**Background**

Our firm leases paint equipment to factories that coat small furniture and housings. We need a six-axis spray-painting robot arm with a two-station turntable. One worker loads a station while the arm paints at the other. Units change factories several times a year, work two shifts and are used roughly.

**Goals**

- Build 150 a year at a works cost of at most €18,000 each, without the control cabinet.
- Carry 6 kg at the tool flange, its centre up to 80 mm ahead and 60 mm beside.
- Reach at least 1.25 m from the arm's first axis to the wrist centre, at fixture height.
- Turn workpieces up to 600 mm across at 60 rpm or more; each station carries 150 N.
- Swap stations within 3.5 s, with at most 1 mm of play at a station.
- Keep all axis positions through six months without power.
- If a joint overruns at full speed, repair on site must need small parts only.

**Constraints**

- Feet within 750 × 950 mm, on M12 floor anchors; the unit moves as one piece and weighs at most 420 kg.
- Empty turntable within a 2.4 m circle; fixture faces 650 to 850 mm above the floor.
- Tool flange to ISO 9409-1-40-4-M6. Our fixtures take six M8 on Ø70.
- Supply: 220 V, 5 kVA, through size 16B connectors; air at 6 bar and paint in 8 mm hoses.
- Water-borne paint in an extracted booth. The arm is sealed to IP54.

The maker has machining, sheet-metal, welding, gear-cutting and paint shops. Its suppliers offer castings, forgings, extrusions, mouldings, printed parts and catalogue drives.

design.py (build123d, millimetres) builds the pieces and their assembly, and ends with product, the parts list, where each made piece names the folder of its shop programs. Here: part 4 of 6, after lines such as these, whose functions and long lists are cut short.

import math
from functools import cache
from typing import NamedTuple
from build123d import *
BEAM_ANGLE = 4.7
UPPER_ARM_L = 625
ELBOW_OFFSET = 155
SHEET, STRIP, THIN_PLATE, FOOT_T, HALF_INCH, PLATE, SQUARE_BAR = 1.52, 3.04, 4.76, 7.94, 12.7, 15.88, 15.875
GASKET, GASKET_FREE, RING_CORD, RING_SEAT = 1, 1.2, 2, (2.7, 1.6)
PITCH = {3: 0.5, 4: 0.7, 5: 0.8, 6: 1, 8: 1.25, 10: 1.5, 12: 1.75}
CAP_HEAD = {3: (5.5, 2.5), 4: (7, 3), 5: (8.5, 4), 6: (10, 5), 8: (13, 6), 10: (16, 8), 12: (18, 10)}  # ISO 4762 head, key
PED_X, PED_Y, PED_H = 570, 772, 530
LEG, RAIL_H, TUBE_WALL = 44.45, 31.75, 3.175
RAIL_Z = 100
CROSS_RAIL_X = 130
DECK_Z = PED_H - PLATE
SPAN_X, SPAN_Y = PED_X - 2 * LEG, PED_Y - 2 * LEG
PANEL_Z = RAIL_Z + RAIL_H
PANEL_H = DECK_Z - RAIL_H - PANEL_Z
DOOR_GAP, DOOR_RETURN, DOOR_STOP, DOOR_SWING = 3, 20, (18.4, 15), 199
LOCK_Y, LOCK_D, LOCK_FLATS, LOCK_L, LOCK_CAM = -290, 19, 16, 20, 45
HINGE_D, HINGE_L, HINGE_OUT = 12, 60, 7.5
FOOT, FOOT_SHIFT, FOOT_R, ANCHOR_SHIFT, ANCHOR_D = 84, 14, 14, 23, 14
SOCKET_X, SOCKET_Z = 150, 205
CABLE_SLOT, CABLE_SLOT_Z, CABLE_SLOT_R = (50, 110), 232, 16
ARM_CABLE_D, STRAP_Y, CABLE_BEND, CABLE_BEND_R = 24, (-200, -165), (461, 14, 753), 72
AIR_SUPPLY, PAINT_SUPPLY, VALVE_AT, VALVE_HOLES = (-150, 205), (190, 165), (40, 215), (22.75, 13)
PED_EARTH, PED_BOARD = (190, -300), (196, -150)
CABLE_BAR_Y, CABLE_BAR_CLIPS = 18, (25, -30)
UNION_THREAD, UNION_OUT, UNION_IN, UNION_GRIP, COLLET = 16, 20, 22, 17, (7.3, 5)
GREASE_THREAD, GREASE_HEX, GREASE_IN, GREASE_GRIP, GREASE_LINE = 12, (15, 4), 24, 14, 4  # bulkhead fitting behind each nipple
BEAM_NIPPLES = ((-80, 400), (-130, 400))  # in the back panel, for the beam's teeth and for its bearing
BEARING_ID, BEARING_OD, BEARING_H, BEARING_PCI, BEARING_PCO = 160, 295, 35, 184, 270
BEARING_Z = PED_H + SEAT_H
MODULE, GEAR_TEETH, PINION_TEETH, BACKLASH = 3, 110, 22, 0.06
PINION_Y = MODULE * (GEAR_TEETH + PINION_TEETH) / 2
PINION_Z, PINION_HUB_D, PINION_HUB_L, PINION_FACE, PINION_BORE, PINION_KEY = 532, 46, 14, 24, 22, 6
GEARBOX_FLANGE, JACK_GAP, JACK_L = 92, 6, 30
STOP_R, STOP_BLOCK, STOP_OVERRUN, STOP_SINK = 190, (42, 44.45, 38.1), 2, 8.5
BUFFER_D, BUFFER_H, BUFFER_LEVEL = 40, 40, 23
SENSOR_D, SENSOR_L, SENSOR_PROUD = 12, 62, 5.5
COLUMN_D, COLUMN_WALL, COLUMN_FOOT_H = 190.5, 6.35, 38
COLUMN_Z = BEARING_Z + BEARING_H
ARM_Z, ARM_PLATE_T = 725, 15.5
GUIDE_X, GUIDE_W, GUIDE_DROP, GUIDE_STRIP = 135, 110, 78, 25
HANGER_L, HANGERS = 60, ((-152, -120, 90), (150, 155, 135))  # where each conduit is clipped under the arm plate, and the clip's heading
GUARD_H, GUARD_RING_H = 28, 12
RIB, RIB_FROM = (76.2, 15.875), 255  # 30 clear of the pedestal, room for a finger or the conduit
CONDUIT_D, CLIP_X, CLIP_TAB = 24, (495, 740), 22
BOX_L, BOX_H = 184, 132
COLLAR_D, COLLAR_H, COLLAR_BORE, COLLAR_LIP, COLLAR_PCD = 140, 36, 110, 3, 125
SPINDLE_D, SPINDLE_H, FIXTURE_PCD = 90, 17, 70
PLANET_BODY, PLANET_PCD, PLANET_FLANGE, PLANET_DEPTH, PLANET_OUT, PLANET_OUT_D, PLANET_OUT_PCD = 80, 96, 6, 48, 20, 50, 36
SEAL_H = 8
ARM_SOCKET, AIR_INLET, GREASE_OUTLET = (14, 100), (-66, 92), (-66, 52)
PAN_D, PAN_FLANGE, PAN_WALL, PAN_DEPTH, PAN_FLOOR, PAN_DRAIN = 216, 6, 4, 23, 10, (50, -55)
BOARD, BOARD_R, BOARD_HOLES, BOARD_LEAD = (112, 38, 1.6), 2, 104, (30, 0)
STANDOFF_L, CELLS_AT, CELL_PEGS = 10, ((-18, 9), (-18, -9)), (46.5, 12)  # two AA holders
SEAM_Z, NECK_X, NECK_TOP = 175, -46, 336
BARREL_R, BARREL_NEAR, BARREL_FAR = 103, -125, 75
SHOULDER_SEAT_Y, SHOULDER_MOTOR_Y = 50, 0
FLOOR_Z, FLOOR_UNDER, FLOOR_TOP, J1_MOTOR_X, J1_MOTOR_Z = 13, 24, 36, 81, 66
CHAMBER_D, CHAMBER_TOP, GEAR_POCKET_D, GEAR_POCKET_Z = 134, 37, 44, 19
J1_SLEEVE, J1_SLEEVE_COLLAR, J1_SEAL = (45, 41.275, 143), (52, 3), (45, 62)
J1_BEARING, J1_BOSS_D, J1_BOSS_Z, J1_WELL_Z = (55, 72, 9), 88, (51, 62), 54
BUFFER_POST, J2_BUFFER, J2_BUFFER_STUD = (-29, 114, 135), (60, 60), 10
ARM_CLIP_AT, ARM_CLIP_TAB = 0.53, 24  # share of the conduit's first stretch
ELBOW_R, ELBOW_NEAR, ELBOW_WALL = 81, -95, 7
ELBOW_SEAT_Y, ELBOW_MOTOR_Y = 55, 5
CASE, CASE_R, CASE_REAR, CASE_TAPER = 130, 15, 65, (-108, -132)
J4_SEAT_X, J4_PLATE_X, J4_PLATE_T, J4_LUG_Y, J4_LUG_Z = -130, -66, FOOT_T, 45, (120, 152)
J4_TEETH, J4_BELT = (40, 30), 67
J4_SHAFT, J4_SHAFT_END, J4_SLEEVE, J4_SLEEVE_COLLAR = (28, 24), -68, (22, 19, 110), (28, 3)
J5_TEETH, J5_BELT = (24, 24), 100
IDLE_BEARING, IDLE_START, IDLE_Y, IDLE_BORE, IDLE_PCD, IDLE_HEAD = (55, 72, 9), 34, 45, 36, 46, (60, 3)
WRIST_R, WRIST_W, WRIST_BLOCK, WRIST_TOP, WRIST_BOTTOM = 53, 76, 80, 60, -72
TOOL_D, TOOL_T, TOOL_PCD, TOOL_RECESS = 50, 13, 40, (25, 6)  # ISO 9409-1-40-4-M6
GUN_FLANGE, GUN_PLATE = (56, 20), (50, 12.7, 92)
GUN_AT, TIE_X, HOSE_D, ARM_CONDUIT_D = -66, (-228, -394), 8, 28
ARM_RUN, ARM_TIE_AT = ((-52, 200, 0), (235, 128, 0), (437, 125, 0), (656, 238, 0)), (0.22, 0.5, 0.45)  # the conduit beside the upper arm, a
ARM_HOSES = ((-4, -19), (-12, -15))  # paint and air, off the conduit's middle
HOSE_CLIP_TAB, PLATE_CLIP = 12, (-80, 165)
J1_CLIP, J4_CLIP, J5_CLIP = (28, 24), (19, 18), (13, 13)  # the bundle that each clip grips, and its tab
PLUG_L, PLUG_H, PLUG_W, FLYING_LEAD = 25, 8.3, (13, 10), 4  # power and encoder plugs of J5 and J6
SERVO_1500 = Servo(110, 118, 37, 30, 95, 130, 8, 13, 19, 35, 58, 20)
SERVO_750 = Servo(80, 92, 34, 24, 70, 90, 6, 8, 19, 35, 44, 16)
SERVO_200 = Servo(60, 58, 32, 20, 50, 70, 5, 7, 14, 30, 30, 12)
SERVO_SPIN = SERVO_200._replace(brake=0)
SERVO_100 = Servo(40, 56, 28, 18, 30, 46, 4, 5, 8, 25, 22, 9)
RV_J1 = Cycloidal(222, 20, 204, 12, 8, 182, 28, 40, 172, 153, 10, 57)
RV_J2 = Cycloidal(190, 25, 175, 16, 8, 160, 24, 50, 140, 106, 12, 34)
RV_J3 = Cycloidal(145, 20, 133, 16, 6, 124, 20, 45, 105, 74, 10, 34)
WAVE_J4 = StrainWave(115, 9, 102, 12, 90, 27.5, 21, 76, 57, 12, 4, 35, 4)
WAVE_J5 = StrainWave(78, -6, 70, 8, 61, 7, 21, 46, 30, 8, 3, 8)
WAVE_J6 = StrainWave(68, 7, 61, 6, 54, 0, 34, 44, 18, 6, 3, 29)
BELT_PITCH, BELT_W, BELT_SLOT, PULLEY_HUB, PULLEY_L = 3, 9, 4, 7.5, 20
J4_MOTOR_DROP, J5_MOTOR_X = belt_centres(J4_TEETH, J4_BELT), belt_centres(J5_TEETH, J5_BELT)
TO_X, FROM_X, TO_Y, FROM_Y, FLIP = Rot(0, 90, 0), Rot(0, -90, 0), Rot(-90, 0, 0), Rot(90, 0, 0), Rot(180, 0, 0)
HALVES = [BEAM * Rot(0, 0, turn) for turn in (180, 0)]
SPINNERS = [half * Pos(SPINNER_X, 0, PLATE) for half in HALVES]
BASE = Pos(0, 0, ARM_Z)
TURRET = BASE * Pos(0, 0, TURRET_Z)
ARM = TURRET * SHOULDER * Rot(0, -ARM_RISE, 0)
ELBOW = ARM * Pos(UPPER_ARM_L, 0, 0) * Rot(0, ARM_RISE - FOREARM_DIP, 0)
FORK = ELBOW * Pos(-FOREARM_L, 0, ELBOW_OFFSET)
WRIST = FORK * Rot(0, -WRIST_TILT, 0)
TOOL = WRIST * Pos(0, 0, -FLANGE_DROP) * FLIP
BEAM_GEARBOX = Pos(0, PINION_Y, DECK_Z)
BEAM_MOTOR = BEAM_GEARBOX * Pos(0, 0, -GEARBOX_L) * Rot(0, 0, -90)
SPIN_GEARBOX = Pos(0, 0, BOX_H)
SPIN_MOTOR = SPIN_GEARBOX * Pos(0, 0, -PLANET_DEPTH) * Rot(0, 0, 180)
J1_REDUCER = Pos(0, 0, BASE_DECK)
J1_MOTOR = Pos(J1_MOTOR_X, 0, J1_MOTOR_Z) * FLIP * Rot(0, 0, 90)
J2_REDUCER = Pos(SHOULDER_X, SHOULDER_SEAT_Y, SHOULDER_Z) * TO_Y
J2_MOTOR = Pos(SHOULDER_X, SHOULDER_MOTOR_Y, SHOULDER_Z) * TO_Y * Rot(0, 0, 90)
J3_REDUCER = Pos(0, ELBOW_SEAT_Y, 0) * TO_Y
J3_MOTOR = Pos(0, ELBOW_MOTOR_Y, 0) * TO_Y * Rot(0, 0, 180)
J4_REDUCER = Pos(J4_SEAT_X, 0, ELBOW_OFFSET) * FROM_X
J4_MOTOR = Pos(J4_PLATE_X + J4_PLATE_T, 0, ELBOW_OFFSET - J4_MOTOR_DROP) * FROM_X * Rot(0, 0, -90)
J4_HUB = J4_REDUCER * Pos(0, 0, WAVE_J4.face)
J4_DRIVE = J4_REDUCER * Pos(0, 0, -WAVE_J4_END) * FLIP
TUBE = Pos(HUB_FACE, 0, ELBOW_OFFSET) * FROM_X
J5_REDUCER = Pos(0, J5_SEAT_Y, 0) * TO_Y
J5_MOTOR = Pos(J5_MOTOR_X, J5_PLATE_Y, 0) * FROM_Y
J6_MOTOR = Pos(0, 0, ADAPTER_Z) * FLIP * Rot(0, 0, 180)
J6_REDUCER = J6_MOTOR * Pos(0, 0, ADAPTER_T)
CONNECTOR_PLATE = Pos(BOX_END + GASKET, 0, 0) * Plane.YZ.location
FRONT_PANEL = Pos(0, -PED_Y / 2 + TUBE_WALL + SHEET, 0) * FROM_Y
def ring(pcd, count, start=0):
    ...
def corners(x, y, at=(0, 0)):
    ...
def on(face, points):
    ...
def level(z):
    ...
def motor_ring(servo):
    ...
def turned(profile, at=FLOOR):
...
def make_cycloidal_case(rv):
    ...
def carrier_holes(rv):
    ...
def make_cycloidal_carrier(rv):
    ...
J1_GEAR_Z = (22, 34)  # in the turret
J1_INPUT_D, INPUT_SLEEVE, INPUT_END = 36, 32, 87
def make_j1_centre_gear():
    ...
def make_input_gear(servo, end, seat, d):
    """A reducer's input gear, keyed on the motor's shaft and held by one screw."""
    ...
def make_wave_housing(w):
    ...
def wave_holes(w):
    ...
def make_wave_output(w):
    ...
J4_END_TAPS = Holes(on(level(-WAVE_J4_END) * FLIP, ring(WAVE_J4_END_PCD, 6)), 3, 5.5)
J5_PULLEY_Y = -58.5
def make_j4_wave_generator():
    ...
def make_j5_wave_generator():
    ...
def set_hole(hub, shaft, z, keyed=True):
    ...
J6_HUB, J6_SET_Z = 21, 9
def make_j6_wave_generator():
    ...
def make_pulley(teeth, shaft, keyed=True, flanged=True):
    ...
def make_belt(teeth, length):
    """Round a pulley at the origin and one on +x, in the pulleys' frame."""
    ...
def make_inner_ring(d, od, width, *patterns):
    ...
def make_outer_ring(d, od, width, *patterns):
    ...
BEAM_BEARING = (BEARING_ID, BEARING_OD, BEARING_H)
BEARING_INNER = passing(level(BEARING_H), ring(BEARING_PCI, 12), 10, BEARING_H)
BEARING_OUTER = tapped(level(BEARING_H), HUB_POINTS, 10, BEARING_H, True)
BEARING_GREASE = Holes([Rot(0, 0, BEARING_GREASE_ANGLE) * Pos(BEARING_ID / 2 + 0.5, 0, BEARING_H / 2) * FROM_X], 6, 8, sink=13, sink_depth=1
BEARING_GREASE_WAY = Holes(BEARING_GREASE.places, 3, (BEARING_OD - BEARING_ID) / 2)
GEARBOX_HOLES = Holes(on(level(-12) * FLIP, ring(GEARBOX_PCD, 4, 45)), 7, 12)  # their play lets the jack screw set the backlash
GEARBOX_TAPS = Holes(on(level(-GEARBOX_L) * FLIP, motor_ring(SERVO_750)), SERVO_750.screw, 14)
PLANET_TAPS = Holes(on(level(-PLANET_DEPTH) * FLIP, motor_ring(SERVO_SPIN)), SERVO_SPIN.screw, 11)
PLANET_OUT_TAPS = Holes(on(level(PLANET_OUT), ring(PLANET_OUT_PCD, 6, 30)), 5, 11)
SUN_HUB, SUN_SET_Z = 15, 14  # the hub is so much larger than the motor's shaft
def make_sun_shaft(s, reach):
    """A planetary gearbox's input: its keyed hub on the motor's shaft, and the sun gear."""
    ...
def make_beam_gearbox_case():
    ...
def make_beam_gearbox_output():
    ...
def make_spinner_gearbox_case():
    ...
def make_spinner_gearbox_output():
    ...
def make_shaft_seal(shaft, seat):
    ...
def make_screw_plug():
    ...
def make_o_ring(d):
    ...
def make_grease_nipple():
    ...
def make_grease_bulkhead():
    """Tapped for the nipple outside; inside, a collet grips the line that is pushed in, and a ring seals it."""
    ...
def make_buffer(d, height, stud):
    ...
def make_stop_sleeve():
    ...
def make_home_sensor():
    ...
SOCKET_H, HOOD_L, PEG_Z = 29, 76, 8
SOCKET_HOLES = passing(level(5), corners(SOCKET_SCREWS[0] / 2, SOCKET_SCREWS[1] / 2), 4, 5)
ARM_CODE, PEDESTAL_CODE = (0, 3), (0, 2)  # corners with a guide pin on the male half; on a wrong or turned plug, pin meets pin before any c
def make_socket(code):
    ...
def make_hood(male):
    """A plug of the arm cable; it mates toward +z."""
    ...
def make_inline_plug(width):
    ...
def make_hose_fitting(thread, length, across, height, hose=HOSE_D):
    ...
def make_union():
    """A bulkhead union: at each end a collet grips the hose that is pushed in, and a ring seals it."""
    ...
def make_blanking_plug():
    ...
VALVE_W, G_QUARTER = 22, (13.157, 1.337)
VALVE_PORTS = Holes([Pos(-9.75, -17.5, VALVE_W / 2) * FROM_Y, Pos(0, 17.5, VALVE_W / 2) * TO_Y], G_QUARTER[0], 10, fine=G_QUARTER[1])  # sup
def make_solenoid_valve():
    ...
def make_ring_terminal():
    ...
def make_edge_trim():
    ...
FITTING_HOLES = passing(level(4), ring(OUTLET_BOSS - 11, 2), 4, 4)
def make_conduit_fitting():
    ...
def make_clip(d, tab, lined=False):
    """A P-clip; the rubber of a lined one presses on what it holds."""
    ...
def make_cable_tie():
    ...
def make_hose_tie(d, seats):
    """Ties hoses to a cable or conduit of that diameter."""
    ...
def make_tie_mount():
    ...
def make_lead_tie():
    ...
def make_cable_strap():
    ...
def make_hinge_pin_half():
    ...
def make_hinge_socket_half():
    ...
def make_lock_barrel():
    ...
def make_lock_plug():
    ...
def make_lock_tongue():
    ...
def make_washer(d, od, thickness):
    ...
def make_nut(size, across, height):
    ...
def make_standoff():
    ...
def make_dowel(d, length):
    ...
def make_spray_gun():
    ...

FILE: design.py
@cache
def make_screw(standard, size, length):
    head, key = CAP_HEAD[size]
    with BuildPart() as screw:
        add(turned([(0, -length), (0.4 * size, -length), (size / 2, 0.1 * size - length), (size / 2, 0), (0, 0)]))
        top = {"ISO4762": size, "ISO7380": 0.55 * size}.get(standard, 0)
        if standard == "ISO4762":
            add(turned([(0, 0), (head / 2, 0), (head / 2, 0.9 * size), (head / 2 - 0.1 * size, size), (0, size)]))
        elif standard == "ISO7380":
            add(turned([(0, 0), (0.95 * size, 0), (0.95 * size, 0.1 * size), (0.72 * size, 0.38 * size), (0.42 * size, top), (0, top)]))
        elif standard == "ISO10642":
            add(turned([(0, -0.62 * size), (size / 2, -0.62 * size), (1.12 * size, 0), (0, 0)]))
        with BuildSketch(Plane.XY.offset(top)):
            RegularPolygon((key if standard == "ISO4762" else size / 2 if standard == "ISO4026" else CAP_HEAD[size - 1][1]) / 2, 6, major_radius=False)
        extrude(amount=-0.45 * size, mode=Mode.SUBTRACT)
    return screw.part


# Screws: standard, size, length, the body they belong to, and their places. Cap screws are class 12.9; all but the earth screws go in with thread lock.
def under(frame, *patterns):
    return [frame * place for pattern in patterns for place in pattern.places]


def motor_screws(frame, s):
    return [frame * level(-s.flange) * Pos(x, y) * FLIP for x, y in motor_ring(s)]


def case_screws(frame, unit, start=0):
    return on(frame * level(unit.flange), ring(unit.pcd, unit.screws, start))


def raised(places, height):
    return [place * level(height) for place in places]


CAP, BUTTON, SUNK, GRUB = "ISO4762", "ISO7380", "ISO10642", "ISO4026"
PINION = Pos(0, PINION_Y, PINION_Z) * Rot(0, 0, 270 + (180 + (90 - BEAM_ANGLE) * GEAR_TEETH) / PINION_TEETH)
GEAR = Rot(0, 0, BEAM_ANGLE) * level(COLUMN_Z)
BEARING = level(BEARING_Z)
STOPS = [*(level(PED_H) * place for place in STOP_PLACES), HALVES[0] * Pos(STOP_R, 0) * FLIP]
SIDE = Pos(PED_X / 2 - SHEET, 0, 0) * Plane.YZ.location
DOOR = SIDE * Pos(0, PANEL_Z + PANEL_H / 2)
DOOR_HINGES = [Pos(PED_X / 2 + HINGE_OUT, (SPAN_Y - DOOR_GAP) / 2, PANEL_Z + PANEL_H * share) for share in (0.2, 0.8)]
LOCK = DOOR * Pos(LOCK_Y, 0, SHEET)
LOCK_TONGUE = LOCK * level(-LOCK_L - 2.2)
BACK_PANEL = Rot(0, 0, 180) * FRONT_PANEL
SUPPLY_PORTS = on(BACK_PANEL * level(SHEET), (AIR_SUPPLY, PAINT_SUPPLY))
CABLE_BAR = Pos(0, CABLE_BAR_Y, DECK_Z - RAIL_H / 2)
JACK = Pos(0, PINION_Y + GEARBOX_FLANGE / 2 + JACK_GAP + SQUARE_BAR / 2, DECK_Z - SQUARE_BAR / 2)
SENSOR = Pos(-STOP_R, 0, PED_H + SENSOR_PROUD)
HOSE_CLIPS = [level(ARM_Z - ARM_PLATE_T) * ARM_PLATE_CLIP, TURRET * TURRET_CLIP]
VALVE = BACK_PANEL * Pos(*VALVE_AT) * Rot(0, 180, 0) * Rot(0, 0, 90)
EARTHS = [level(DECK_Z) * TOP_EARTH.places[0] * Rot(0, 0, -90), BASE * BASE_EARTH.places[0] * Rot(0, 0, 90)]
SQUEEZED = level((GASKET - GASKET_FREE) / 2)
CARRIER_WASHERS = (13, 24, 2.5), (10.5, 20, 2)
PED_SOCKET = FRONT_PANEL * Pos(SOCKET_X, SOCKET_Z, SHEET) * Rot(0, 0, 90)
PLATE_FRAME = BASE * CONNECTOR_PLATE
BASE_SOCKET = PLATE_FRAME * Pos(*ARM_SOCKET, THIN_PLATE)
LID_FRAME = BASE * HATCH_SEAT * level(GASKET)
BOARDS = [LID_FRAME * level(-STANDOFF_L) * FLIP, Pos(*PED_BOARD, DECK_Z - STANDOFF_L) * FLIP * Rot(0, 0, 90)]
PLATE_UNIONS, TURRET_UNION = under(PLATE_FRAME, PLATE_PORTS), TURRET * TURRET_PORT.places[0]
PAN_FITTING, GREASE_NOZZLE = BASE * PAN * PAN_PORT.places[0], level(DECK_Z) * NOZZLE_SEAT
GREASE_PORTS = under(TURRET, TURRET_GREASE) + on(BACK_PANEL * level(SHEET), BEAM_NIPPLES)  # J1, the beam's teeth, its bearing
GREASE_FITTINGS = under(TURRET, TURRET_GREASE_WAY) + under(GREASE_NOZZLE, NOZZLE_PORT) + under(BEARING, BEARING_GREASE)
HANGER_Z = ARM_Z - ARM_PLATE_T - HANGER_L
HANGER_CLIPS = [Pos(x, y, HANGER_Z) * Rot(0, 0, heading + 180) * TO_Y * level(-clip_rise(CONDUIT_D)) for x, y, heading in HANGERS]
J1_CLIPS = [BASE * BASE_CLIP, TURRET * BRACKET * BRACKET_CLIP]
WRIST_TIE = WRIST * WRIST_TIE_TAP.places[0]
J5_PLUGS = [FORK * Pos(102, y, 11.5) * Rot(0, 15, 0) * TO_Y for y in (65, 75)]  # power, encoder; x points to the motor
J6_PLUGS = [WRIST * Pos(-2.5, -15, 53) * Rot(0, 0, 180), WRIST * Pos(0, -26, 47.5) * Rot(0, 0, 180) * TO_Y]
FLOOR_PLUG = Pos(370, -935, 25) * Rot(0, 0, 135) * FROM_X * Rot(0, 0, 90)
LIDS = [s * level(CHEEK_H) for s in SPINNERS]
INNER_ENDS = [s * Pos(-BOX_L / 2, 0) * Rot(0, 0, 180) * Plane.YZ.location for s in SPINNERS]
OUTER_ENDS = [s * Pos(BOX_L / 2, 0) * Plane.YZ.location for s in SPINNERS]
SPINDLES = [s * SPIN_GEARBOX * level(PLANET_OUT) for s in SPINNERS]
HOOD = TURRET * level(SEAM_Z + GASKET)
FITTINGS = [TURRET * OUTLET_SEAT, ELBOW * INLET_SEAT]
J4_PULLEYS = [ELBOW * J4_DRIVE * level(J4_SHAFT_L - PULLEY_L) * Rot(0, 0, -90), ELBOW * J4_MOTOR * level(J4_PLATE_X + J4_PLATE_T - J4_SHAFT_END + PULLEY_L) * FLIP]
J5_PULLEYS = [FORK * Pos(x, J5_PULLEY_Y, 0) * FROM_Y for x in (0, J5_MOTOR_X)]
WRIST_CAP = WRIST * level(WRIST_TOP + GASKET)
SIDE_COVERS = [FORK * side * level(GASKET) for side in FORK_SIDES]
GUN = TOOL * level(GUN_FLANGE[1]) * TO_Y * level(-GUN_PLATE[1] / 2)
MOTORS = {"beam": (BEAM_MOTOR, SERVO_750), "left": (SPINNERS[0] * SPIN_MOTOR, SERVO_SPIN), "right": (SPINNERS[1] * SPIN_MOTOR, SERVO_SPIN), "J1": (TURRET * J1_MOTOR, SERVO_1500), "J2": (TURRET * J2_MOTOR, SERVO_1500), "J3": (ELBOW * J3_MOTOR, SERVO_750), "J4": (ELBOW * J4_MOTOR, SERVO_200), "J5": (FORK * J5_MOTOR, SERVO_100), "J6": (WRIST * J6_MOTOR, SERVO_100)}
MOTOR = {joint: frame for joint, (frame, _) in MOTORS.items()}


def on_key(frame, shaft, z, length=5):
    """Place of a set screw that bears on a shaft's key."""
    return frame * Pos(shaft / 2 + key_of(shaft)[1] + length, 0, z) * TO_X


SCREWS = {
    "Socket screw": (CAP, 4, 12, "frame", under(PED_SOCKET, SOCKET_HOLES)),
    "Lock screw": (BUTTON, 4, 8, "lock", [LOCK_TONGUE * FLIP]),
    "Valve screw": (BUTTON, 4, 30, "frame", on(BACK_PANEL * level(SHEET), VALVE_POINTS)),
    "Earth screw": (CAP, 5, 10, "frame", raised(EARTHS, 2)),
    "Gearbox screw": (CAP, 6, 25, "frame", under(BEAM_GEARBOX, GEARBOX_HOLES)),
    "Jack screw": (CAP, 6, 30, "frame", raised(under(JACK, JACK_TAP), 30 - SQUARE_BAR - JACK_GAP)),
    "Beam motor screw": (CAP, 6, 20, "frame", motor_screws(*MOTORS["beam"])),
    "Pinion set screw": (GRUB, 6, 10, "pinion", [on_key(PINION, PINION_BORE, PINION_HUB_L / 2, 10)]),
    "Sun shaft set screw": (GRUB, 4, 5, "rotors", [on_key(frame, s.shaft, SUN_SET_Z) for frame, s in list(MOTORS.values())[:3]]),
    "Stop screw": (CAP, 8, 45, "frame", [place for stop in STOPS[:2] for place in under(stop, STOP_SCREWS)]),
    "Lug screw": (CAP, 8, 45, "beam", under(STOPS[2], STOP_SCREWS)),
    "Column bolt": (CAP, 10, 70, "frame", on(level(DECK_Z) * FLIP, ring(BEARING_PCI, 12))),
    "Hub screw": (CAP, 10, 45, "beam", [place for half in raised(HALVES, PLATE) for place in under(half, HUB_DISC_HOLES)[1:-1]]),
    "Seam screw": (CAP, 10, 45, "beam", [place for half in raised(HALVES, PLATE) for place in under(half, HUB_DISC_HOLES)[::5]]),
    "Nozzle screw": (CAP, 5, 50, "frame", under(GREASE_NOZZLE, NOZZLE_SCREWS)),
    "Box screw": (CAP, 6, 30, "beam", [place for s in SPINNERS for place in on(s * level(-PLATE) * FLIP, BOX_POINTS)]),
    "Lid screw": (SUNK, 5, 20, "beam", [place for lid in LIDS for place in under(lid, LID_SCREWS)]),
    "Box end screw": (BUTTON, 4, 10, "beam", [place for end in INNER_ENDS + OUTER_ENDS for place in on(end * level(SHEET), END_POINTS)]),
    "Spinner gearbox screw": (CAP, 5, 16, "beam", [place for lid in LIDS for place in raised(under(lid, LID_GEARBOX), PLANET_FLANGE)]),
    "Spinner motor screw": (CAP, 5, 16, "beam", motor_screws(*MOTORS["left"]) + motor_screws(*MOTORS["right"])),
    "Collar screw": (CAP, 5, 20, "beam", [place for lid in LIDS for place in on(lid * FLIP, ring(COLLAR_PCD, 4, 45))]),
    "Spinner flange screw": (CAP, 5, 20, "spinners", [place for spindle in SPINDLES for place in under(spindle, SPINDLE_SCREWS)]),
    "Clip screw": (BUTTON, 5, 10, "beam", [place for half in HALVES for place in raised(under(half, BEAM_CLIP_TAPS), 2)]),
    "Bar clip screw": (BUTTON, 5, 10, "frame", raised(under(CABLE_BAR, BAR_TAPS), 2)),
    "Hose clip screw": (BUTTON, 5, 10, "frame and turret", [clip * Pos(0, -HOSE_CLIP_TAB, 2) for clip in HOSE_CLIPS]),
    "Hanger screw": (BUTTON, 5, 12, "frame", [clip * Pos(0, -CLIP_TAB, 2) for clip in HANGER_CLIPS]),
    "Harness screw": (BUTTON, 5, 12, "frame to forearm", raised(under(BASE, BASE_CLIP_TAP) + under(TURRET * BRACKET, BRACKET_HOLES[1]) + under(ARM, ARM_CLIP_TAP) + under(ELBOW, ELBOW_CLIP_TAP) + under(FORK, FORK_CLIP_TAP), 2)),
    "Bracket screw": (CAP, 5, 12, "turret", under(TURRET * BRACKET, BRACKET_HOLES[0])),
    "Tie mount screw": (BUTTON, 4, 8, "wrist", raised([WRIST_TIE], 2)),
    "Battery lid screw": (BUTTON, 5, 16, "frame", under(LID_FRAME, BATTERY_LID_SCREWS)),
    "Foot bolt": (CAP, 12, 30, "frame", under(BASE, BASE_BOLTS)),
    "Pan screw": (CAP, 5, 16, "frame", under(BASE * PAN, PAN_SCREWS)),
    "Connector plate screw": (BUTTON, 5, 16, "frame", under(PLATE_FRAME, PLATE_SCREWS)),
    "Arm socket screw": (CAP, 4, 10, "frame", under(BASE_SOCKET, SOCKET_HOLES)),
    "Board screw": (CAP, 3, 6, "frame", [board * Pos(x, 0, BOARD[2]) for board in BOARDS for x in both(BOARD_HOLES)]),
    "J1 case screw": (CAP, 8, 35, "frame", case_screws(BASE * J1_REDUCER, RV_J1, 15)),
    "J1 carrier screw": (CAP, 10, 90, "turret", raised(under(TURRET, TURRET_CARRIER), RV_J1.face + RV_J1.back)),
    "J1 motor screw": (CAP, 8, 25, "turret", motor_screws(*MOTORS["J1"])),
    "J1 gear screw": (CAP, 6, 16, "J1 rotor", [MOTOR["J1"] * level(SERVO_1500.out + 4)]),
    "J2 case screw": (CAP, 8, 40, "turret", case_screws(TURRET * J2_REDUCER, RV_J2)),
    "J2 carrier screw": (CAP, 12, 40, "upper arm", raised(under(ARM, ARM_SCREWS[0]), CARRIER_WASHERS[0][2])),
    "J2 motor screw": (CAP, 8, 25, "turret", motor_screws(*MOTORS["J2"])),
    "J2 gear screw": (CAP, 6, 65, "J2 rotor", [MOTOR["J2"] * level(INPUT_END)]),
    "Turret cover screw": (CAP, 6, 25, "turret", under(HOOD, HOOD_SCREWS)),
    "Shoulder cover screw": (CAP, 6, 25, "turret", under(TURRET, SHOULDER_COVER_SCREWS)),
    "Outlet screw": (CAP, 4, 12, "turret", under(FITTINGS[0], FITTING_HOLES)),
    "J3 case screw": (CAP, 6, 30, "elbow", case_screws(ELBOW * J3_REDUCER, RV_J3)),
    "J3 carrier screw": (CAP, 10, 35, "upper arm", raised(under(ARM, ARM_SCREWS[1]), CARRIER_WASHERS[1][2])),
    "J3 motor screw": (CAP, 6, 20, "elbow", motor_screws(*MOTORS["J3"])),
    "J3 gear screw": (CAP, 6, 65, "J3 rotor", [MOTOR["J3"] * level(INPUT_END)]),
    "Elbow cover screw": (CAP, 6, 25, "elbow", under(ELBOW, ELBOW_COVER_SCREWS)),
    "Rear cover screw": (CAP, 5, 25, "elbow", under(ELBOW, REAR_SCREWS)),
    "Inlet screw": (CAP, 4, 12, "elbow", under(FITTINGS[1], FITTING_HOLES)),
    "J4 case screw": (CAP, 4, 20, "elbow", case_screws(ELBOW * J4_REDUCER, WAVE_J4)),
    "J4 plate screw": (CAP, 5, 20, "elbow", raised(under(ELBOW, ELBOW_LUGS), J4_PLATE_T)),
    "J4 motor screw": (CAP, 5, 14, "elbow", motor_screws(*MOTORS["J4"])),
    "J4 shaft screw": (CAP, 3, 10, "J4 input", under(ELBOW * J4_DRIVE, J4_SHAFT_SCREWS)),
    "J4 pulley set screw": (GRUB, 4, 6, "J4 input", [J4_PULLEYS[0] * Pos(J4_SHAFT[0] / 2 + 5.5, 0, PULLEY_HUB / 2) * TO_X]),
    "J4 motor set screw": (GRUB, 4, 5, "J4 rotor", [on_key(J4_PULLEYS[1], SERVO_200.shaft, PULLEY_HUB / 2)]),
    "J4 hub screw": (CAP, 4, 16, "forearm", under(ELBOW * J4_HUB, HUB_SCREWS)),
    "Tube screw": (CAP, 5, 20, "forearm", under(ELBOW * TUBE, TUBE_REAR)),
    "Fork screw": (CAP, 5, 20, "forearm", under(ELBOW * TUBE, TUBE_FRONT)),
    "J5 case screw": (CAP, 3, 16, "forearm", raised(under(FORK, FORK_REDUCER), -WAVE_J5.flange)),
    "J5 plate screw": (CAP, 4, 12, "forearm", raised(under(FORK, FORK_PLATE), THIN_PLATE)),
    "J5 motor screw": (CAP, 4, 10, "forearm", motor_screws(*MOTORS["J5"])),
    "J5 pulley set screw": (GRUB, 4, 5, "J5 input", [on_key(J5_PULLEYS[0], WAVE_J5.shaft, PULLEY_HUB / 2)]),
    "J5 motor set screw": (GRUB, 4, 5, "J5 rotor", [on_key(J5_PULLEYS[1], SERVO_100.shaft, PULLEY_HUB / 2)]),
    "Side cover screw": (BUTTON, 4, 12, "forearm", [place for cover in SIDE_COVERS for place in under(cover, SIDE_SCREWS)]),
    "J5 output screw": (CAP, 3, 10, "wrist", under(WRIST, WRIST_J5)),
    "J5 pin screw": (CAP, 4, 30, "wrist", under(WRIST * TO_Y, IDLE_SCREWS)),
    "J6 motor screw": (CAP, 4, 12, "wrist", motor_screws(*MOTORS["J6"])),
    "J6 set screw": (GRUB, 4, 5, "J6 rotor", [on_key(MOTOR["J6"], SERVO_100.shaft, J6_SET_Z)]),
    "J6 case screw": (CAP, 3, 25, "wrist", case_screws(WRIST * J6_REDUCER, WAVE_J6, 30)),
    "Wrist cap screw": (SUNK, 4, 16, "wrist", under(WRIST_CAP, CAP_SCREWS)),
    "Tool flange screw": (CAP, 3, 10, "flange", under(TOOL, TOOL_SCREWS)),
    "Gun flange screw": (CAP, 6, 20, "flange", under(TOOL, GUN_FLANGE_BOLTS)),
    "Gun plate screw": (CAP, 5, 25, "flange", under(TOOL, GUN_FLANGE_SCREWS)),
    "Gun screw": (CAP, 5, 20, "flange", under(GUN, GUN_PLATE_BOLTS)),
}


def placed(piece, places):
    return [place * piece for place in places]


def screws(name):
    return placed(make_screw(*SCREWS[name][:3]), SCREWS[name][4])


def motors(make, *joints):
    return [MOTOR[joint] * make(MOTORS[joint][1]) for joint in joints]


def copies(name, *numbers):
    return [f"{name}-{k}" for k in numbers or range(1, len(SCREWS[name][4]) + 1)]


def first(*names):
    return [f"{name}-1" for name in names]


def point(frame, *xyz):
    return [round(v, 3) for v in (frame * Pos(*xyz or (0, 0, 0))).position]


def way(frame, *xyz):
    return [round(v, 5) for v in (frame * Pos(*xyz or (0, 0, 1))).position - frame.position]


def threads(*patterns):
    return [{"male": False, "d": p.d, "pitch": p.pitch, "from": point(place), "to": point(place, 0, 0, -p.depth)} for p in patterns for place in p.places]


ARM_TIES = [ARM * along_run(*stretch) for stretch in zip(ARM_RUN, ARM_RUN[1:], ARM_TIE_AT)]
AIR_BESIDE = -(ARM_CABLE_D + HOSE_D) / 2 - 0.5


def stud(d, start, end, pitch=None, male=True):
    return [{"male": male, "d": d, "pitch": pitch or PITCH[d], "from": [0, 0, start], "to": [0, 0, end]}]


def via(body, frame, *corners):
    """Corners of a cable's way that one body carries."""
    return [(body, (frame * Pos(*corner)).position) for corner in corners]


def beside(trunk, shift):
    """The way of one lead of a bundle, which starts so far off the trunk."""
    legs, shift, lead = [(b - a).normalized() for (_, a), (_, b) in zip(trunk, trunk[1:])], Vector(*shift), []
    for (body, corner), before, after in zip(trunk, legs[:1] + legs, legs + legs[-1:]):
        mitre = shift - before * (shift.dot(before + after) / before.dot(before + after))
        lead.append((body, corner + mitre))
        shift = mitre - after * mitre.dot(after)
    return lead


def to_plug(body, motor, k, *side):
    """The end of a lead on one side of a servo's power (0) or encoder (1) plug, and the corner before it."""
    frame, s = MOTORS[motor]
    middle, side = Vector(servo_plugs(s)[k]), Vector(*side)
    return via(body, frame, middle + side, middle + side.normalized() * s.plug / 2)


def cable(d, corners, finish="black rubber", bundle=0):
    """A cable along corners, each rounded as wide as its legs allow; one that lies in a bundle or conduit bends with it."""
    legs = [b - a for (_, a), (_, b) in zip(corners, corners[1:])]
    turns = [0, *(math.tan(math.radians(a.get_angle(b)) / 2) for a, b in zip(legs, legs[1:])), 0]
    radii = [leg.length / max(a + b, 0.01) for leg, a, b in zip(legs, turns, turns[1:])]
    stations = []
    for k, ((body, corner), turn) in enumerate(zip(corners, turns)):
        for leg, side in [(legs[n], side) for n, side in ((k - 1, -1), (k, 1)) if 0 <= n < len(legs)]:
            place = corner + leg.normalized() * (side * turn * min(*radii[max(k - 1, 0) : k + 1], 12 * (bundle or d)))
            if not stations or (place - Vector(stations[-1][1])).length > 3:
                stations.append([body, [round(v, 2) for v in place], [round(v, 4) for v in leg.normalized()]])
    return {"d": d, "finish": finish, "through": stations}


if __name__ == "__main__":
    leg_points = corners((PED_X - LEG) / 2, (PED_Y - LEG) / 2)
    rail_levels = (RAIL_Z + RAIL_H / 2, DECK_Z - RAIL_H / 2)
    long_rails = [(x, z) for z in rail_levels for x in both(PED_X - LEG)] + [(x, rail_levels[1]) for x in both(2 * CROSS_RAIL_X)] + [(0, rail_levels[0])]
    pulleys = J4_PULLEYS[0] * Rot(0, 0, -90), J5_PULLEYS[0]
    assembly = Compound(children=[
        *placed(make_leg(), on(level(FOOT_T), leg_points)),  # Leg
        *placed(make_long_rail(), [Pos(x, -SPAN_Y / 2, z) * TO_Y for x, z in long_rails]),  # Long rail
        *placed(make_short_rail(), [Pos(-SPAN_X / 2, y, z) * TO_X for z in rail_levels for y in both(PED_Y - LEG)]),  # Short rail
        *placed(make_foot_plate(), [Pos(x, y) * Rot(0, 0, 90 * k) * Pos(FOOT_SHIFT, FOOT_SHIFT) for k, (x, y) in enumerate(leg_points)]),  # Foot plate
        level(DECK_Z) * make_top_plate(),  # Top plate-1
        CABLE_BAR * make_cable_bar(),  # Cable bar-1
        JACK * make_jack_block(),  # Jack block-1

        JACK * JACK_TAP.places[0] * make_nut(6, 10, 5.2),  # Jack nut-1
        FRONT_PANEL * make_socket_panel(),  # Socket panel-1
        BACK_PANEL * make_back_panel(),  # Back panel-1
        Rot(0, 0, 180) * SIDE * level(-TUBE_WALL) * make_side_panel(),  # Side panel-1
        *placed(make_guard_ring(), [Rot(0, 0, turn) * level(PED_H + GUARD_RING_H) for turn in (0, 180)]),  # Guard ring
        DOOR * make_door(),  # Door-1
        Pos(PED_X / 2 - SHEET, -SPAN_Y / 2, PANEL_Z + (PANEL_H - FOOT_T) / 2) * make_door_stop(),  # Door stop-1
        *placed(make_hinge_pin_half(), DOOR_HINGES),  # Hinge pin half
        *placed(make_hinge_socket_half(), DOOR_HINGES),  # Hinge socket half
        LOCK * make_lock_barrel(),  # Lock barrel-1
        LOCK * make_lock_plug(),  # Lock plug-1
        LOCK * level(-SHEET - 3) * make_nut(LOCK_D, 22, 3),  # Lock nut-1
        LOCK_TONGUE * make_lock_tongue(),  # Lock tongue-1
        FRONT_PANEL * Pos(0, CABLE_SLOT_Z) * make_edge_trim(),  # Edge trim-1
        *placed(make_cable_strap(), [Pos(0, y, PANEL_Z + ARM_CABLE_D / 2) * Rot(0, 0, 90) for y in STRAP_Y]),  # Cable strap
        VALVE * make_solenoid_valve(),  # Solenoid valve-1
        *placed(make_hose_fitting(G_QUARTER[0], 7, 16, 21), under(VALVE, VALVE_PORTS)),  # Valve fitting
        *placed(make_nut(4, 7, 3.2), raised(SCREWS["Valve screw"][4], -SHEET - VALVE_W - 3.2)),  # Valve nut
        *placed(make_ring_terminal(), EARTHS),  # Earth terminal
        *placed(make_washer(5.1, 9.2, 1.2), raised(EARTHS, 0.8)),  # Earth spring washer
        PED_SOCKET * make_socket(PEDESTAL_CODE),  # Multipole socket-1
        BASE_SOCKET * make_socket(ARM_CODE),  # Arm socket-1
        *placed(make_nut(4, 7, 3.2), raised(under(PED_SOCKET, SOCKET_HOLES), -5 - SHEET - 3.2)),  # Socket nut
        BASE_SOCKET * level(SOCKET_H) * FLIP * make_hood(male=False),  # Hooded plug-1
        FLOOR_PLUG * make_hood(male=True),  # Cabinet plug-1
        level(PED_H) * make_bearing_seat(),  # Bearing seat-1
        BEARING * make_inner_ring(*BEAM_BEARING, BEARING_INNER, BEARING_GREASE, BEARING_GREASE_WAY),  # Beam bearing inner ring-1
        BEARING * Rot(0, 0, BEAM_ANGLE) * make_outer_ring(*BEAM_BEARING, BEARING_OUTER),  # Beam bearing outer ring-1
        GEAR * make_ring_gear(),  # Ring gear-1
        PINION * make_pinion(),  # Pinion-1
        GREASE_NOZZLE * make_grease_nozzle(),  # Grease nozzle-1
        BEAM_GEARBOX * make_beam_gearbox_case(),  # Beam gearbox case-1
        PINION * level(DECK_Z - PINION_Z) * make_beam_gearbox_output(),  # Beam gearbox output-1
        BEAM_MOTOR * make_sun_shaft(SERVO_750, 60),  # Beam gearbox sun shaft-1
        *placed(make_stop_block(), STOPS),  # Stop block
        *placed(make_buffer(BUFFER_D, BUFFER_H, 8), [stop * STOP_BUFFER.places[0] for stop in (STOPS[0], STOPS[1])]),  # Beam buffer
        SENSOR * make_home_sensor(),  # Home sensor-1
        *placed(make_nut(SENSOR_D, 17, 4), [Pos(-STOP_R, 0, z) for z in (PED_H, DECK_Z - 4)]),  # Sensor nut
        level(COLUMN_Z) * make_column_foot(),  # Column foot-1
        level(COLUMN_Z + COLUMN_FOOT_H) * make_column(),  # Column-1
        level(ARM_Z - ARM_PLATE_T) * make_arm_plate(),  # Arm plate-1
        Pos(GUIDE_X, 0, ARM_Z - ARM_PLATE_T - GUIDE_DROP) * Rot(0, 0, 90) * make_cable_guide(),  # Cable guide-1
        *placed(make_conduit_hanger(), [clip * Pos(0, -HANGER_L / 2, -SQUARE_BAR / 2) * Rot(0, 0, 90) for clip in HANGER_CLIPS]),  # Conduit hanger
        *placed(make_clip(CONDUIT_D, CLIP_TAB, lined=True), HANGER_CLIPS),  # Hanger clip
        *placed(make_beam_half(), HALVES),  # Beam half
        *placed(make_beam_rib(), [half * Pos(RIB_FROM, 0, -RIB[1] / 2) * TO_X for half in HALVES]),  # Beam rib
        *placed(make_gear_guard(), HALVES),  # Gear guard
        *placed(make_hub_disc(), raised(HALVES, PLATE)),  # Hub disc
        *placed(make_clip(CONDUIT_D, CLIP_TAB), [half * Pos(x, 0, PLATE) for half in HALVES for x in CLIP_X] + [CABLE_BAR * clip for clip in BAR_CLIPS]),  # Conduit clip
        *placed(make_clip(HOSE_D, HOSE_CLIP_TAB), HOSE_CLIPS),  # Hose clip
        *placed(make_box_cheek(), [s * Pos(0, y + HALF_INCH / 2) * FROM_Y for s in SPINNERS for y in both(2 * CHEEK_Y)]),  # Box cheek
        *placed(make_box_lid(), LIDS),  # Box lid
        *placed(make_box_inner_end(), INNER_ENDS),  # Box inner end
        *placed(make_box_outer_end(), OUTER_ENDS),  # Box outer end
        *placed(make_spinner_collar(), raised(SPINNERS, BOX_H)),  # Spinner collar
        *placed(make_shaft_seal(SPINDLE_D, COLLAR_BORE), raised(SPINNERS, BOX_H + COLLAR_H - COLLAR_LIP - SEAL_H)),  # Spinner seal
        *placed(make_spinner_flange(), SPINDLES),  # Spinner flange
        *placed(make_spinner_gearbox_case(), raised(SPINNERS, BOX_H)),  # Spinner gearbox case
        *placed(make_spinner_gearbox_output(), raised(SPINNERS, BOX_H)),  # Spinner gearbox output
        *placed(make_sun_shaft(SERVO_SPIN, 44), [MOTOR["left"], MOTOR["right"]]),  # Spinner gearbox sun shaft
        *motors(make_servo_stator, "left", "right"),  # Spinner servo stator
        *motors(make_servo_encoder, "left", "right"),  # Spinner servo encoder
        *motors(make_servo_rotor, "left", "right"),  # Spinner servo rotor
        *motors(make_servo_stator, "J1", "J2"),  # Large servo stator
        *motors(make_servo_brake, "J1", "J2"),  # Large servo brake
        *motors(make_servo_encoder, "J1", "J2"),  # Large servo encoder
        *motors(make_servo_rotor, "J1", "J2"),  # Large servo rotor
        *motors(make_servo_stator, "beam", "J3"),  # Medium servo stator
        *motors(make_servo_brake, "beam", "J3"),  # Medium servo brake
        *motors(make_servo_encoder, "beam", "J3"),  # Medium servo encoder
        *motors(make_servo_rotor, "beam", "J3"),  # Medium servo rotor
        *motors(make_servo_stator, "J4"),  # Small servo stator
        *motors(make_servo_brake, "J4"),  # Small servo brake
        *motors(make_servo_encoder, "J4"),  # Small servo encoder
        *motors(make_servo_rotor, "J4"),  # Small servo rotor
        *motors(make_servo_stator, "J5", "J6"),  # Wrist servo stator
        *motors(make_servo_brake, "J5", "J6"),  # Wrist servo brake
        *motors(make_servo_encoder, "J5", "J6"),  # Wrist servo encoder
        *motors(make_servo_rotor, "J5", "J6"),  # Wrist servo rotor
        BASE * make_base(),  # Base-1
        *placed(make_dowel(10, 20), on(level(ARM_Z - 10), DOWEL_POINTS)),  # Foot dowel
        BASE * STOP_SEAT * make_stop_sleeve(),  # J1 buffer-1
        BASE * STOP_SEAT * make_stop_pin(),  # Stop pin-1
        PLATE_FRAME * level(-GASKET) * SQUEEZED * make_connector_gasket(),  # Connector gasket-1
        PLATE_FRAME * make_connector_plate(),  # Connector plate-1
        *placed(make_union(), [*PLATE_UNIONS, TURRET_UNION, *SUPPLY_PORTS]),  # Air fitting
        *placed(make_nut(UNION_THREAD, 19, 5), raised(SUPPLY_PORTS, -SHEET - 5)),  # Air fitting nut
        PLATE_UNIONS[1] * level(UNION_OUT - UNION_GRIP) * make_blanking_plug(),  # Blanking plug-1
        BASE * HATCH_SEAT * SQUEEZED * make_battery_gasket(),  # Battery gasket-1
        LID_FRAME * make_battery_lid(),  # Battery lid-1
        *placed(make_standoff(), under(LID_FRAME, BATTERY_LID_BOARD) + under(level(DECK_Z), TOP_BOARD)),  # Standoff
        *placed(make_battery_board(), BOARDS),  # Battery board
        BASE * J1_REDUCER * make_cycloidal_case(RV_J1),  # J1 reducer case-1
        BASE * J1_REDUCER * make_cycloidal_carrier(RV_J1),  # J1 reducer carrier-1
        BASE * J1_REDUCER * make_j1_centre_gear(),  # J1 reducer centre gear-1
        MOTOR["J1"] * make_input_gear(SERVO_1500, J1_MOTOR_Z - J1_GEAR_Z[0], SERVO_1500.out + 4, J1_INPUT_D),  # J1 reducer input gear-1
        TURRET * make_turret(),  # Turret-1
        TURRET * level(J1_BOSS_Z[1]) * make_j1_cable_sleeve(),  # J1 cable sleeve-1
        TURRET * level(CHAMBER_TOP) * make_inner_ring(*J1_BEARING),  # J1 bearing inner ring-1
        TURRET * level(CHAMBER_TOP) * make_outer_ring(*J1_BEARING),  # J1 bearing outer ring-1
        BASE * PAN * make_j1_grease_pan(),  # J1 grease pan-1
        BASE * PAN * level(-PAN_DEPTH) * FLIP * make_shaft_seal(*J1_SEAL),  # J1 seal-1
        PAN_FITTING * make_hose_fitting(10, 7, 15, 20),  # Pan fitting-1
        *placed(make_hose_fitting(6, 6, 10, 17, GREASE_LINE), GREASE_FITTINGS),  # Grease line fitting
        TURRET * BRACKET * make_harness_bracket(),  # Harness bracket-1
        *placed(make_clip(*J1_CLIP, lined=True), J1_CLIPS),  # J1 harness clip
        J1_CLIPS[1] * Pos(0, -J1_CLIP[1], -STRIP) * FLIP * make_nut(5, 8, 4.7),  # Bracket nut-1
        *placed(make_screw_plug(), under(TURRET, TURRET_PLUG) + under(ARM, ARM_GREASE) + raised(under(TURRET, TURRET_DRAIN) + under(ELBOW, ELBOW_DRAIN), -1)),  # Screw plug
        TURRET * level(SEAM_Z) * SQUEEZED * make_turret_gasket(),  # Turret gasket-1
        HOOD * make_turret_cover(),  # Turret cover-1
        TURRET * Pos(0, BARREL_NEAR, 0) * FROM_Y * SQUEEZED * make_shoulder_gasket(),  # Shoulder gasket-1
        TURRET * make_shoulder_cover(),  # Shoulder cover-1
        *placed(make_buffer(*J2_BUFFER, J2_BUFFER_STUD), under(TURRET, TURRET_BUFFERS)),  # J2 buffer
        *placed(make_grease_bulkhead(), GREASE_PORTS),  # Grease bulkhead
        *placed(make_nut(GREASE_THREAD, 17, 4), raised(GREASE_PORTS[1:], -SHEET - 4)),  # Grease bulkhead nut
        *placed(make_grease_nipple(), raised(GREASE_PORTS, GREASE_HEX[1])),  # Grease nipple
        *placed(make_o_ring(SERVO_1500.pilot), raised([MOTOR["J1"], MOTOR["J2"]], RING_SEAT[1] / 2)),  # Large motor O-ring
        MOTOR["J3"] * level(RING_SEAT[1] / 2) * make_o_ring(SERVO_750.pilot),  # J3 motor O-ring-1
        *placed(make_conduit_fitting(), FITTINGS),  # Conduit fitting
        TURRET * J2_REDUCER * make_cycloidal_case(RV_J2),  # J2 reducer case-1
        ARM * Pos(0, SHOULDER_SEAT_Y, 0) * TO_Y * make_cycloidal_carrier(RV_J2),  # J2 reducer carrier-1
        MOTOR["J2"] * make_input_gear(SERVO_1500, INPUT_END, INPUT_END, 24),  # J2 reducer input gear-1
        ARM * make_upper_arm(),  # Upper arm-1
        ARM * ARM_CLIP * make_clip(ARM_CONDUIT_D, ARM_CLIP_TAB, lined=True),  # Arm conduit clip-1
        *placed(make_washer(*CARRIER_WASHERS[0]), under(ARM, ARM_SCREWS[0])),  # J2 carrier washer
        *placed(make_washer(*CARRIER_WASHERS[1]), under(ARM, ARM_SCREWS[1])),  # J3 carrier washer
        ELBOW * J3_REDUCER * make_cycloidal_case(RV_J3),  # J3 reducer case-1
        ARM * Pos(UPPER_ARM_L, ELBOW_SEAT_Y, 0) * TO_Y * make_cycloidal_carrier(RV_J3),  # J3 reducer carrier-1
        MOTOR["J3"] * make_input_gear(SERVO_750, INPUT_END, INPUT_END, 22),  # J3 reducer input gear-1
        ELBOW * make_elbow(),  # Elbow housing-1
        ELBOW * ELBOW_CLIP * make_clip(*J4_CLIP, lined=True),  # Elbow harness clip-1
        ELBOW * Pos(0, ELBOW_NEAR, 0) * FROM_Y * SQUEEZED * make_elbow_gasket(),  # Elbow gasket-1
        ELBOW * make_elbow_cover(),  # Elbow cover-1
        ELBOW * plane_at("x", CASE_REAR).location * SQUEEZED * make_rear_gasket(),  # Rear gasket-1
        ELBOW * make_rear_cover(),  # Rear cover-1
        ELBOW * J4_REDUCER * make_wave_housing(WAVE_J4),  # J4 reducer housing-1
        ELBOW * J4_REDUCER * make_wave_output(WAVE_J4),  # J4 reducer output-1
        ELBOW * J4_REDUCER * make_j4_wave_generator(),  # J4 wave generator-1
        ELBOW * J4_DRIVE * make_j4_drive_shaft(),  # J4 drive shaft-1
        MOTOR["J4"] * make_j4_motor_plate(),  # J4 motor plate-1
        J4_PULLEYS[0] * make_pulley(J4_TEETH[0], J4_SHAFT[0], keyed=False, flanged=False),  # J4 pulley-1
        J4_PULLEYS[1] * make_pulley(J4_TEETH[1], SERVO_200.shaft),  # J4 motor pulley-1
        pulleys[0] * make_belt(J4_TEETH, J4_BELT),  # J4 belt-1
        ELBOW * J4_HUB * make_j4_hub(),  # J4 hub-1
        ELBOW * J4_HUB * level(HUB_WEB + J4_SLEEVE_COLLAR[1]) * make_j4_cable_sleeve(),  # J4 cable sleeve-1
        ELBOW * TUBE * make_forearm_tube(),  # Forearm tube-1
        *placed(make_cable_tie(), [ELBOW * Pos(x, 0, ELBOW_OFFSET) for x in TIE_X]),  # Cable tie
        *placed(make_hose_tie(ARM_CONDUIT_D, ARM_HOSES), ARM_TIES),  # Conduit tie
        Pos(*CABLE_BEND) * Rot(0, -90, 0) * make_hose_tie(ARM_CABLE_D, [(AIR_BESIDE, 0)]),  # Air hose tie-1
        FORK * make_fork(),  # Fork-1
        FORK * FORK_CLIP * make_clip(*J5_CLIP, lined=True),  # Fork harness clip-1
        *placed(make_inline_plug(PLUG_W[0]), [J5_PLUGS[0], J6_PLUGS[0]]),  # Motor plug
        *placed(make_inline_plug(PLUG_W[1]), [J5_PLUGS[1], J6_PLUGS[1]]),  # Encoder plug
        *placed(make_side_gasket(), [FORK * side * SQUEEZED for side in FORK_SIDES]),  # Side gasket
        *placed(make_side_cover(), SIDE_COVERS),  # Side cover
        MOTOR["J5"] * make_j5_motor_plate(),  # J5 motor plate-1
        J5_PULLEYS[0] * make_pulley(J5_TEETH[0], WAVE_J5.shaft, flanged=False),  # J5 pulley-1
        J5_PULLEYS[1] * make_pulley(J5_TEETH[1], SERVO_100.shaft),  # J5 motor pulley-1
        pulleys[1] * make_belt(J5_TEETH, J5_BELT),  # J5 belt-1
        FORK * J5_REDUCER * make_wave_housing(WAVE_J5),  # J5 reducer housing-1
        WRIST * J5_REDUCER * make_wave_output(WAVE_J5),  # J5 reducer output-1
        FORK * J5_REDUCER * make_j5_wave_generator(),  # J5 wave generator-1
        FORK * TO_Y * level(IDLE_Y) * make_inner_ring(*IDLE_BEARING),  # J5 bearing inner ring-1
        FORK * TO_Y * level(IDLE_Y) * make_outer_ring(*IDLE_BEARING),  # J5 bearing outer ring-1
        WRIST * TO_Y * make_j5_hollow_pin(),  # J5 hollow pin-1
        WRIST * make_wrist_body(),  # Wrist body-1
        WRIST_TIE * make_tie_mount(),  # Tie mount-1
        WRIST_TIE * Rot(0, 0, 90) * make_lead_tie(),  # Lead tie-1
        WRIST * level(WRIST_TOP) * SQUEEZED * make_wrist_gasket(),  # Wrist gasket-1
        WRIST_CAP * make_wrist_cap(),  # Wrist cap-1
        MOTOR["J6"] * make_j6_adapter(),  # J6 adapter-1
        WRIST * J6_REDUCER * make_wave_housing(WAVE_J6),  # J6 reducer housing-1
        WRIST * J6_REDUCER * make_wave_output(WAVE_J6),  # J6 reducer output-1
        MOTOR["J6"] * make_j6_wave_generator(),  # J6 wave generator-1
        TOOL * make_tool_flange(),  # Tool flange-1
        TOOL * Pos(TOOL_PCD / 2, 0, -6) * make_dowel(6, 12),  # Tool dowel-1
        TOOL * make_gun_flange(),  # Gun flange-1
        GUN * make_gun_plate(),  # Gun plate-1
        GUN * make_spray_gun(),  # Spray gun-1
        *screws("Socket screw"),  # Socket screw
        *screws("Lock screw"),  # Lock screw
        *screws("Valve screw"),  # Valve screw
        *screws("Earth screw"),  # Earth screw
        *screws("Gearbox screw"),  # Gearbox screw
        *screws("Jack screw"),  # Jack screw
        *screws("Beam motor screw"),  # Beam motor screw
        *screws("Pinion set screw"),  # Pinion set screw
        *screws("Sun shaft set screw"),  # Sun shaft set screw
        *screws("Stop screw"),  # Stop screw
        *screws("Lug screw"),  # Lug screw
        *screws("Column bolt"),  # Column bolt
        *screws("Hub screw"),  # Hub screw
        *screws("Seam screw"),  # Seam screw
        *screws("Nozzle screw"),  # Nozzle screw
        *screws("Box screw"),  # Box screw
        *screws("Lid screw"),  # Lid screw
        *screws("Box end screw"),  # Box end screw
        *screws("Spinner gearbox screw"),  # Spinner gearbox screw
        *screws("Spinner motor screw"),  # Spinner motor screw
        *screws("Collar screw"),  # Collar screw
        *screws("Spinner flange screw"),  # Spinner flange screw
        *screws("Clip screw"),  # Clip screw
        *screws("Bar clip screw"),  # Bar clip screw
        *screws("Hose clip screw"),  # Hose clip screw
        *screws("Hanger screw"),  # Hanger screw
        *screws("Harness screw"),  # Harness screw
        *screws("Bracket screw"),  # Bracket screw
        *screws("Tie mount screw"),  # Tie mount screw
        *screws("Battery lid screw"),  # Battery lid screw
        *screws("Foot bolt"),  # Foot bolt
        *screws("Pan screw"),  # Pan screw
        *screws("Connector plate screw"),  # Connector plate screw
        *screws("Arm socket screw"),  # Arm socket screw
        *screws("Board screw"),  # Board screw
        *screws("J1 case screw"),  # J1 case screw
        *screws("J1 carrier screw"),  # J1 carrier screw
        *screws("J1 motor screw"),  # J1 motor screw
        *screws("J1 gear screw"),  # J1 gear screw
        *screws("J2 case screw"),  # J2 case screw
        *screws("J2 carrier screw"),  # J2 carrier screw
        *screws("J2 motor screw"),  # J2 motor screw
        *screws("J2 gear screw"),  # J2 gear screw
        *screws("Turret cover screw"),  # Turret cover screw
        *screws("Shoulder cover screw"),  # Shoulder cover screw
        *screws("Outlet screw"),  # Outlet screw
        *screws("J3 case screw"),  # J3 case screw
        *screws("J3 carrier screw"),  # J3 carrier screw
        *screws("J3 motor screw"),  # J3 motor screw
        *screws("J3 gear screw"),  # J3 gear screw
        *screws("Elbow cover screw"),  # Elbow cover screw
        *screws("Rear cover screw"),  # Rear cover screw
        *screws("Inlet screw"),  # Inlet screw
        *screws("J4 case screw"),  # J4 case screw
        *screws("J4 plate screw"),  # J4 plate screw
        *screws("J4 motor screw"),  # J4 motor screw
        *screws("J4 shaft screw"),  # J4 shaft screw
        *screws("J4 pulley set screw"),  # J4 pulley set screw
        *screws("J4 motor set screw"),  # J4 motor set screw
        *screws("J4 hub screw"),  # J4 hub screw
        *screws("Tube screw"),  # Tube screw
        *screws("Fork screw"),  # Fork screw
        *screws("J5 case screw"),  # J5 case screw
        *screws("J5 plate screw"),  # J5 plate screw
        *screws("J5 motor screw"),  # J5 motor screw
        *screws("J5 pulley set screw"),  # J5 pulley set screw
        *screws("J5 motor set screw"),  # J5 motor set screw
        *screws("Side cover screw"),  # Side cover screw
        *screws("J5 output screw"),  # J5 output screw
        *screws("J5 pin screw"),  # J5 pin screw
        *screws("J6 motor screw"),  # J6 motor screw
        *screws("J6 set screw"),  # J6 set screw
        *screws("J6 case screw"),  # J6 case screw
        *screws("Wrist cap screw"),  # Wrist cap screw
        *screws("Tool flange screw"),  # Tool flange screw
        *screws("Gun flange screw"),  # Gun flange screw
        *screws("Gun plate screw"),  # Gun plate screw
        *screws("Gun screw"),  # Gun screw
    ])

    BLUE, WHITE, BLACK = "#1a63c6 paint", "#f1efe9 paint", "#111311 paint"
    STEEL, IRON, CAST_AL, AL = "mild steel S235", "cast iron", "aluminium A356", "aluminium 6061-T6"
    made = {
        (STEEL, BLACK): ["Leg", "Long rail", "Short rail", "Foot plate", "Top plate", "Door stop", "Cable bar", "Jack block"],
        ("steel DC01", BLACK): ["Socket panel", "Back panel", "Side panel", "Door", "Guard ring"],
        (STEEL, WHITE): ["Column foot", "Column", "Arm plate", "Cable guide", "Conduit hanger"],
        (STEEL, "blackened steel"): ["Bearing seat", "Stop block", "J5 motor plate", "Harness bracket"],
        ("steel C45", "blackened steel"): ["Spinner flange", "J4 drive shaft", "J5 hollow pin", "Tool flange", "Stop pin", "J1 cable sleeve", "J4 cable sleeve"],
        ("alloy steel 42CrMo4", "bright steel"): ["Ring gear", "Pinion"],
        (AL, WHITE): ["Beam half", "Beam rib", "Hub disc", "Box cheek", "Box lid", "Spinner collar", "Gun flange", "Gun plate"],
        ("aluminium 5052-H32", WHITE): ["Gear guard", "Box inner end", "Box outer end"],
        (IRON, BLUE): ["Base", "Turret"],
        (CAST_AL, BLUE): ["Upper arm", "Turret cover", "Shoulder cover", "Elbow housing", "Elbow cover", "Rear cover", "Fork", "Side cover"],
        (AL, BLUE): ["Connector plate", "Battery lid", "J4 hub", "Forearm tube", "Wrist body", "Wrist cap"],
        (AL, "aluminium"): ["Grease nozzle", "J1 grease pan", "J4 motor plate", "J6 adapter"],
        ("rubber NBR", "black rubber"): ["Connector gasket", "Battery gasket", "Turret gasket", "Shoulder gasket", "Elbow gasket", "Rear gasket", "Side gasket", "Wrist gasket"],
        ("FR4", "green"): ["Battery board"],
    }
    pieces = {name: {"folder": name.lower().replace(" ", "_"), "material": material, "finish": finish} for (material, finish), names in made.items() for name in names}
    pieces |= {name: {"bought": f"{standard} M{size}x{length}", "finish": "blackened steel"} for name, (standard, size, length, *_) in SCREWS.items()}

    for name in ("Tube screw", "Fork screw", "Side cover screw", "Wrist cap screw", "Connector plate screw", "Rear cover screw", "Shoulder cover screw", "Elbow cover screw", "Turret cover screw", "J2 carrier screw", "J3 carrier screw"):
        pieces[name]["finish"] = BLUE
    for name in ("Hub screw", "Lid screw", "Gun screw"):
        pieces[name]["finish"] = WHITE

    def buy(what, material, finish, parts, **more):
        """Lists the parts of one bought unit: name: grams, or (grams, threads)."""
        for name, data in parts.items():
            grams, tapping = data if isinstance(data, tuple) else (data, None)
            pieces[name] = {"bought": what, "material": material, "finish": finish, "grams": grams, **({"threads": tapping} if tapping else {}), **more}

    sun_tap = lambda s: threads(set_hole(SUN_HUB + s.shaft, s.shaft, SUN_SET_Z))
    shaft_end = lambda s: stud(6, s.out, s.out - 16, male=False)
    buy("AC servo motor 1.5 kW, 220 V, 4.8 N m, 3000 rpm (3500 at most), 110 frame, with 24 V brake 8 N m and thermal protector, 17-bit absolute encoder, shaft seal, IP65", "steel", "black paint", {"Large servo stator": 4100, "Large servo brake": 1200, "Large servo encoder": 250, "Large servo rotor": (1650, shaft_end(SERVO_1500))})
    buy("AC servo motor 750 W, 220 V, 2.39 N m, 3000 rpm, 80 frame, with 24 V brake 3.2 N m and thermal protector, 17-bit absolute encoder, shaft seal, IP65", "steel", "black paint", {"Medium servo stator": 1750, "Medium servo brake": 650, "Medium servo encoder": 150, "Medium servo rotor": (850, shaft_end(SERVO_750))})
    buy("AC servo motor 200 W, 220 V, 0.64 N m, 3000 rpm, 60 frame, with 24 V brake 1.3 N m and thermal protector, 17-bit absolute encoder, shaft seal, IP65", "steel", "black paint", {"Small servo stator": 620, "Small servo brake": 380, "Small servo encoder": 80, "Small servo rotor": 270})
    buy("AC servo motor 200 W, 220 V, 0.64 N m, 3000 rpm, 60 frame, with thermal protector, 17-bit absolute encoder, shaft seal, IP65", "steel", "black paint", {"Spinner servo stator": 620, "Spinner servo encoder": 80, "Spinner servo rotor": 220})
    buy("AC servo motor 100 W, 220 V, 0.32 N m, 3000 rpm (5000 at most), 40 frame, with 24 V brake 0.35 N m and thermal protector, 17-bit absolute encoder, flying leads, shaft seal, IP65", "steel", "black paint", {"Wrist servo stator": 320, "Wrist servo brake": 180, "Wrist servo encoder": 40, "Wrist servo rotor": 120})
    buy("cycloidal reducer RV-50C, hollow, with centre gear, input gear and a lip seal between case and output, 110 to 1 with the motor on its output side, 490 N m, main bearings 1764 N m", "alloy steel", "grey steel", {"J1 reducer case": 3100, "J1 reducer carrier": 10200, "J1 reducer centre gear": 1300, "J1 reducer input gear": 200})
    buy("cycloidal reducer RV-40E with input gear, 121 to 1, 412 N m, main bearings 1666 N m", "alloy steel", "grey steel", {"J2 reducer case": 3100, "J2 reducer carrier": (6200, threads(carrier_holes(RV_J2))), "J2 reducer input gear": 250})
    buy("cycloidal reducer RV-20E with input gear, 105 to 1, 167 N m, main bearings 882 N m", "alloy steel", "grey steel", {"J3 reducer case": 1700, "J3 reducer carrier": (3000, threads(carrier_holes(RV_J3))), "J3 reducer input gear": 230})
    buy("strain wave reducer, size 25 with flanged hollow input shaft, 50 to 1, 39 N m, crossed roller bearing 258 N m", "alloy steel", "grey steel", {"J4 reducer housing": 1330, "J4 reducer output": (480, threads(wave_holes(WAVE_J4))), "J4 wave generator": (290, threads(J4_END_TAPS))})
    buy("strain wave reducer, unit 17 with input shaft and crossed roller bearing, 80 to 1, 22 N m", "alloy steel", "grey steel", {"J5 reducer housing": 380, "J5 reducer output": (160, threads(wave_holes(WAVE_J5))), "J5 wave generator": 70})
    buy("strain wave reducer, unit 14 with crossed roller bearing, 80 to 1, 7.8 N m", "alloy steel", BLUE, {"J6 reducer housing": 250, "J6 reducer output": (220, threads(wave_holes(WAVE_J6))), "J6 wave generator": (55, threads(set_hole(J6_HUB, SERVO_100.shaft, J6_SET_Z)))})
    buy("planetary gearbox, size 90, two stages, 50 to 1, 110 N m", "alloy steel", "grey steel", {"Beam gearbox case": (2700, threads(GEARBOX_TAPS)), "Beam gearbox output": 1500, "Beam gearbox sun shaft": (170, sun_tap(SERVO_750))})
    buy("planetary gearbox with flange output on taper roller bearings, size 64, 40 to 1, 40 N m", "alloy steel", "grey steel", {"Spinner gearbox case": (1200, threads(PLANET_TAPS)), "Spinner gearbox output": (650, threads(PLANET_OUT_TAPS)), "Spinner gearbox sun shaft": (110, sun_tap(SERVO_SPIN))})
    buy("bolted crossed roller bearing 160 x 295 x 35, sealed on both sides, outer ring tapped, M6 grease hole in the inner ring, static 173 kN", "bearing steel", "ground steel", {"Beam bearing inner ring": (4850, threads(BEARING_GREASE)), "Beam bearing outer ring": (6550, threads(BEARING_OUTER))})
    for axis in ("J1", "J5"):
        buy("ball bearing 6811-2RS, sealed, 55 x 72 x 9", "bearing steel", "ground steel", {f"{axis} bearing inner ring": 38, f"{axis} bearing outer ring": 45})
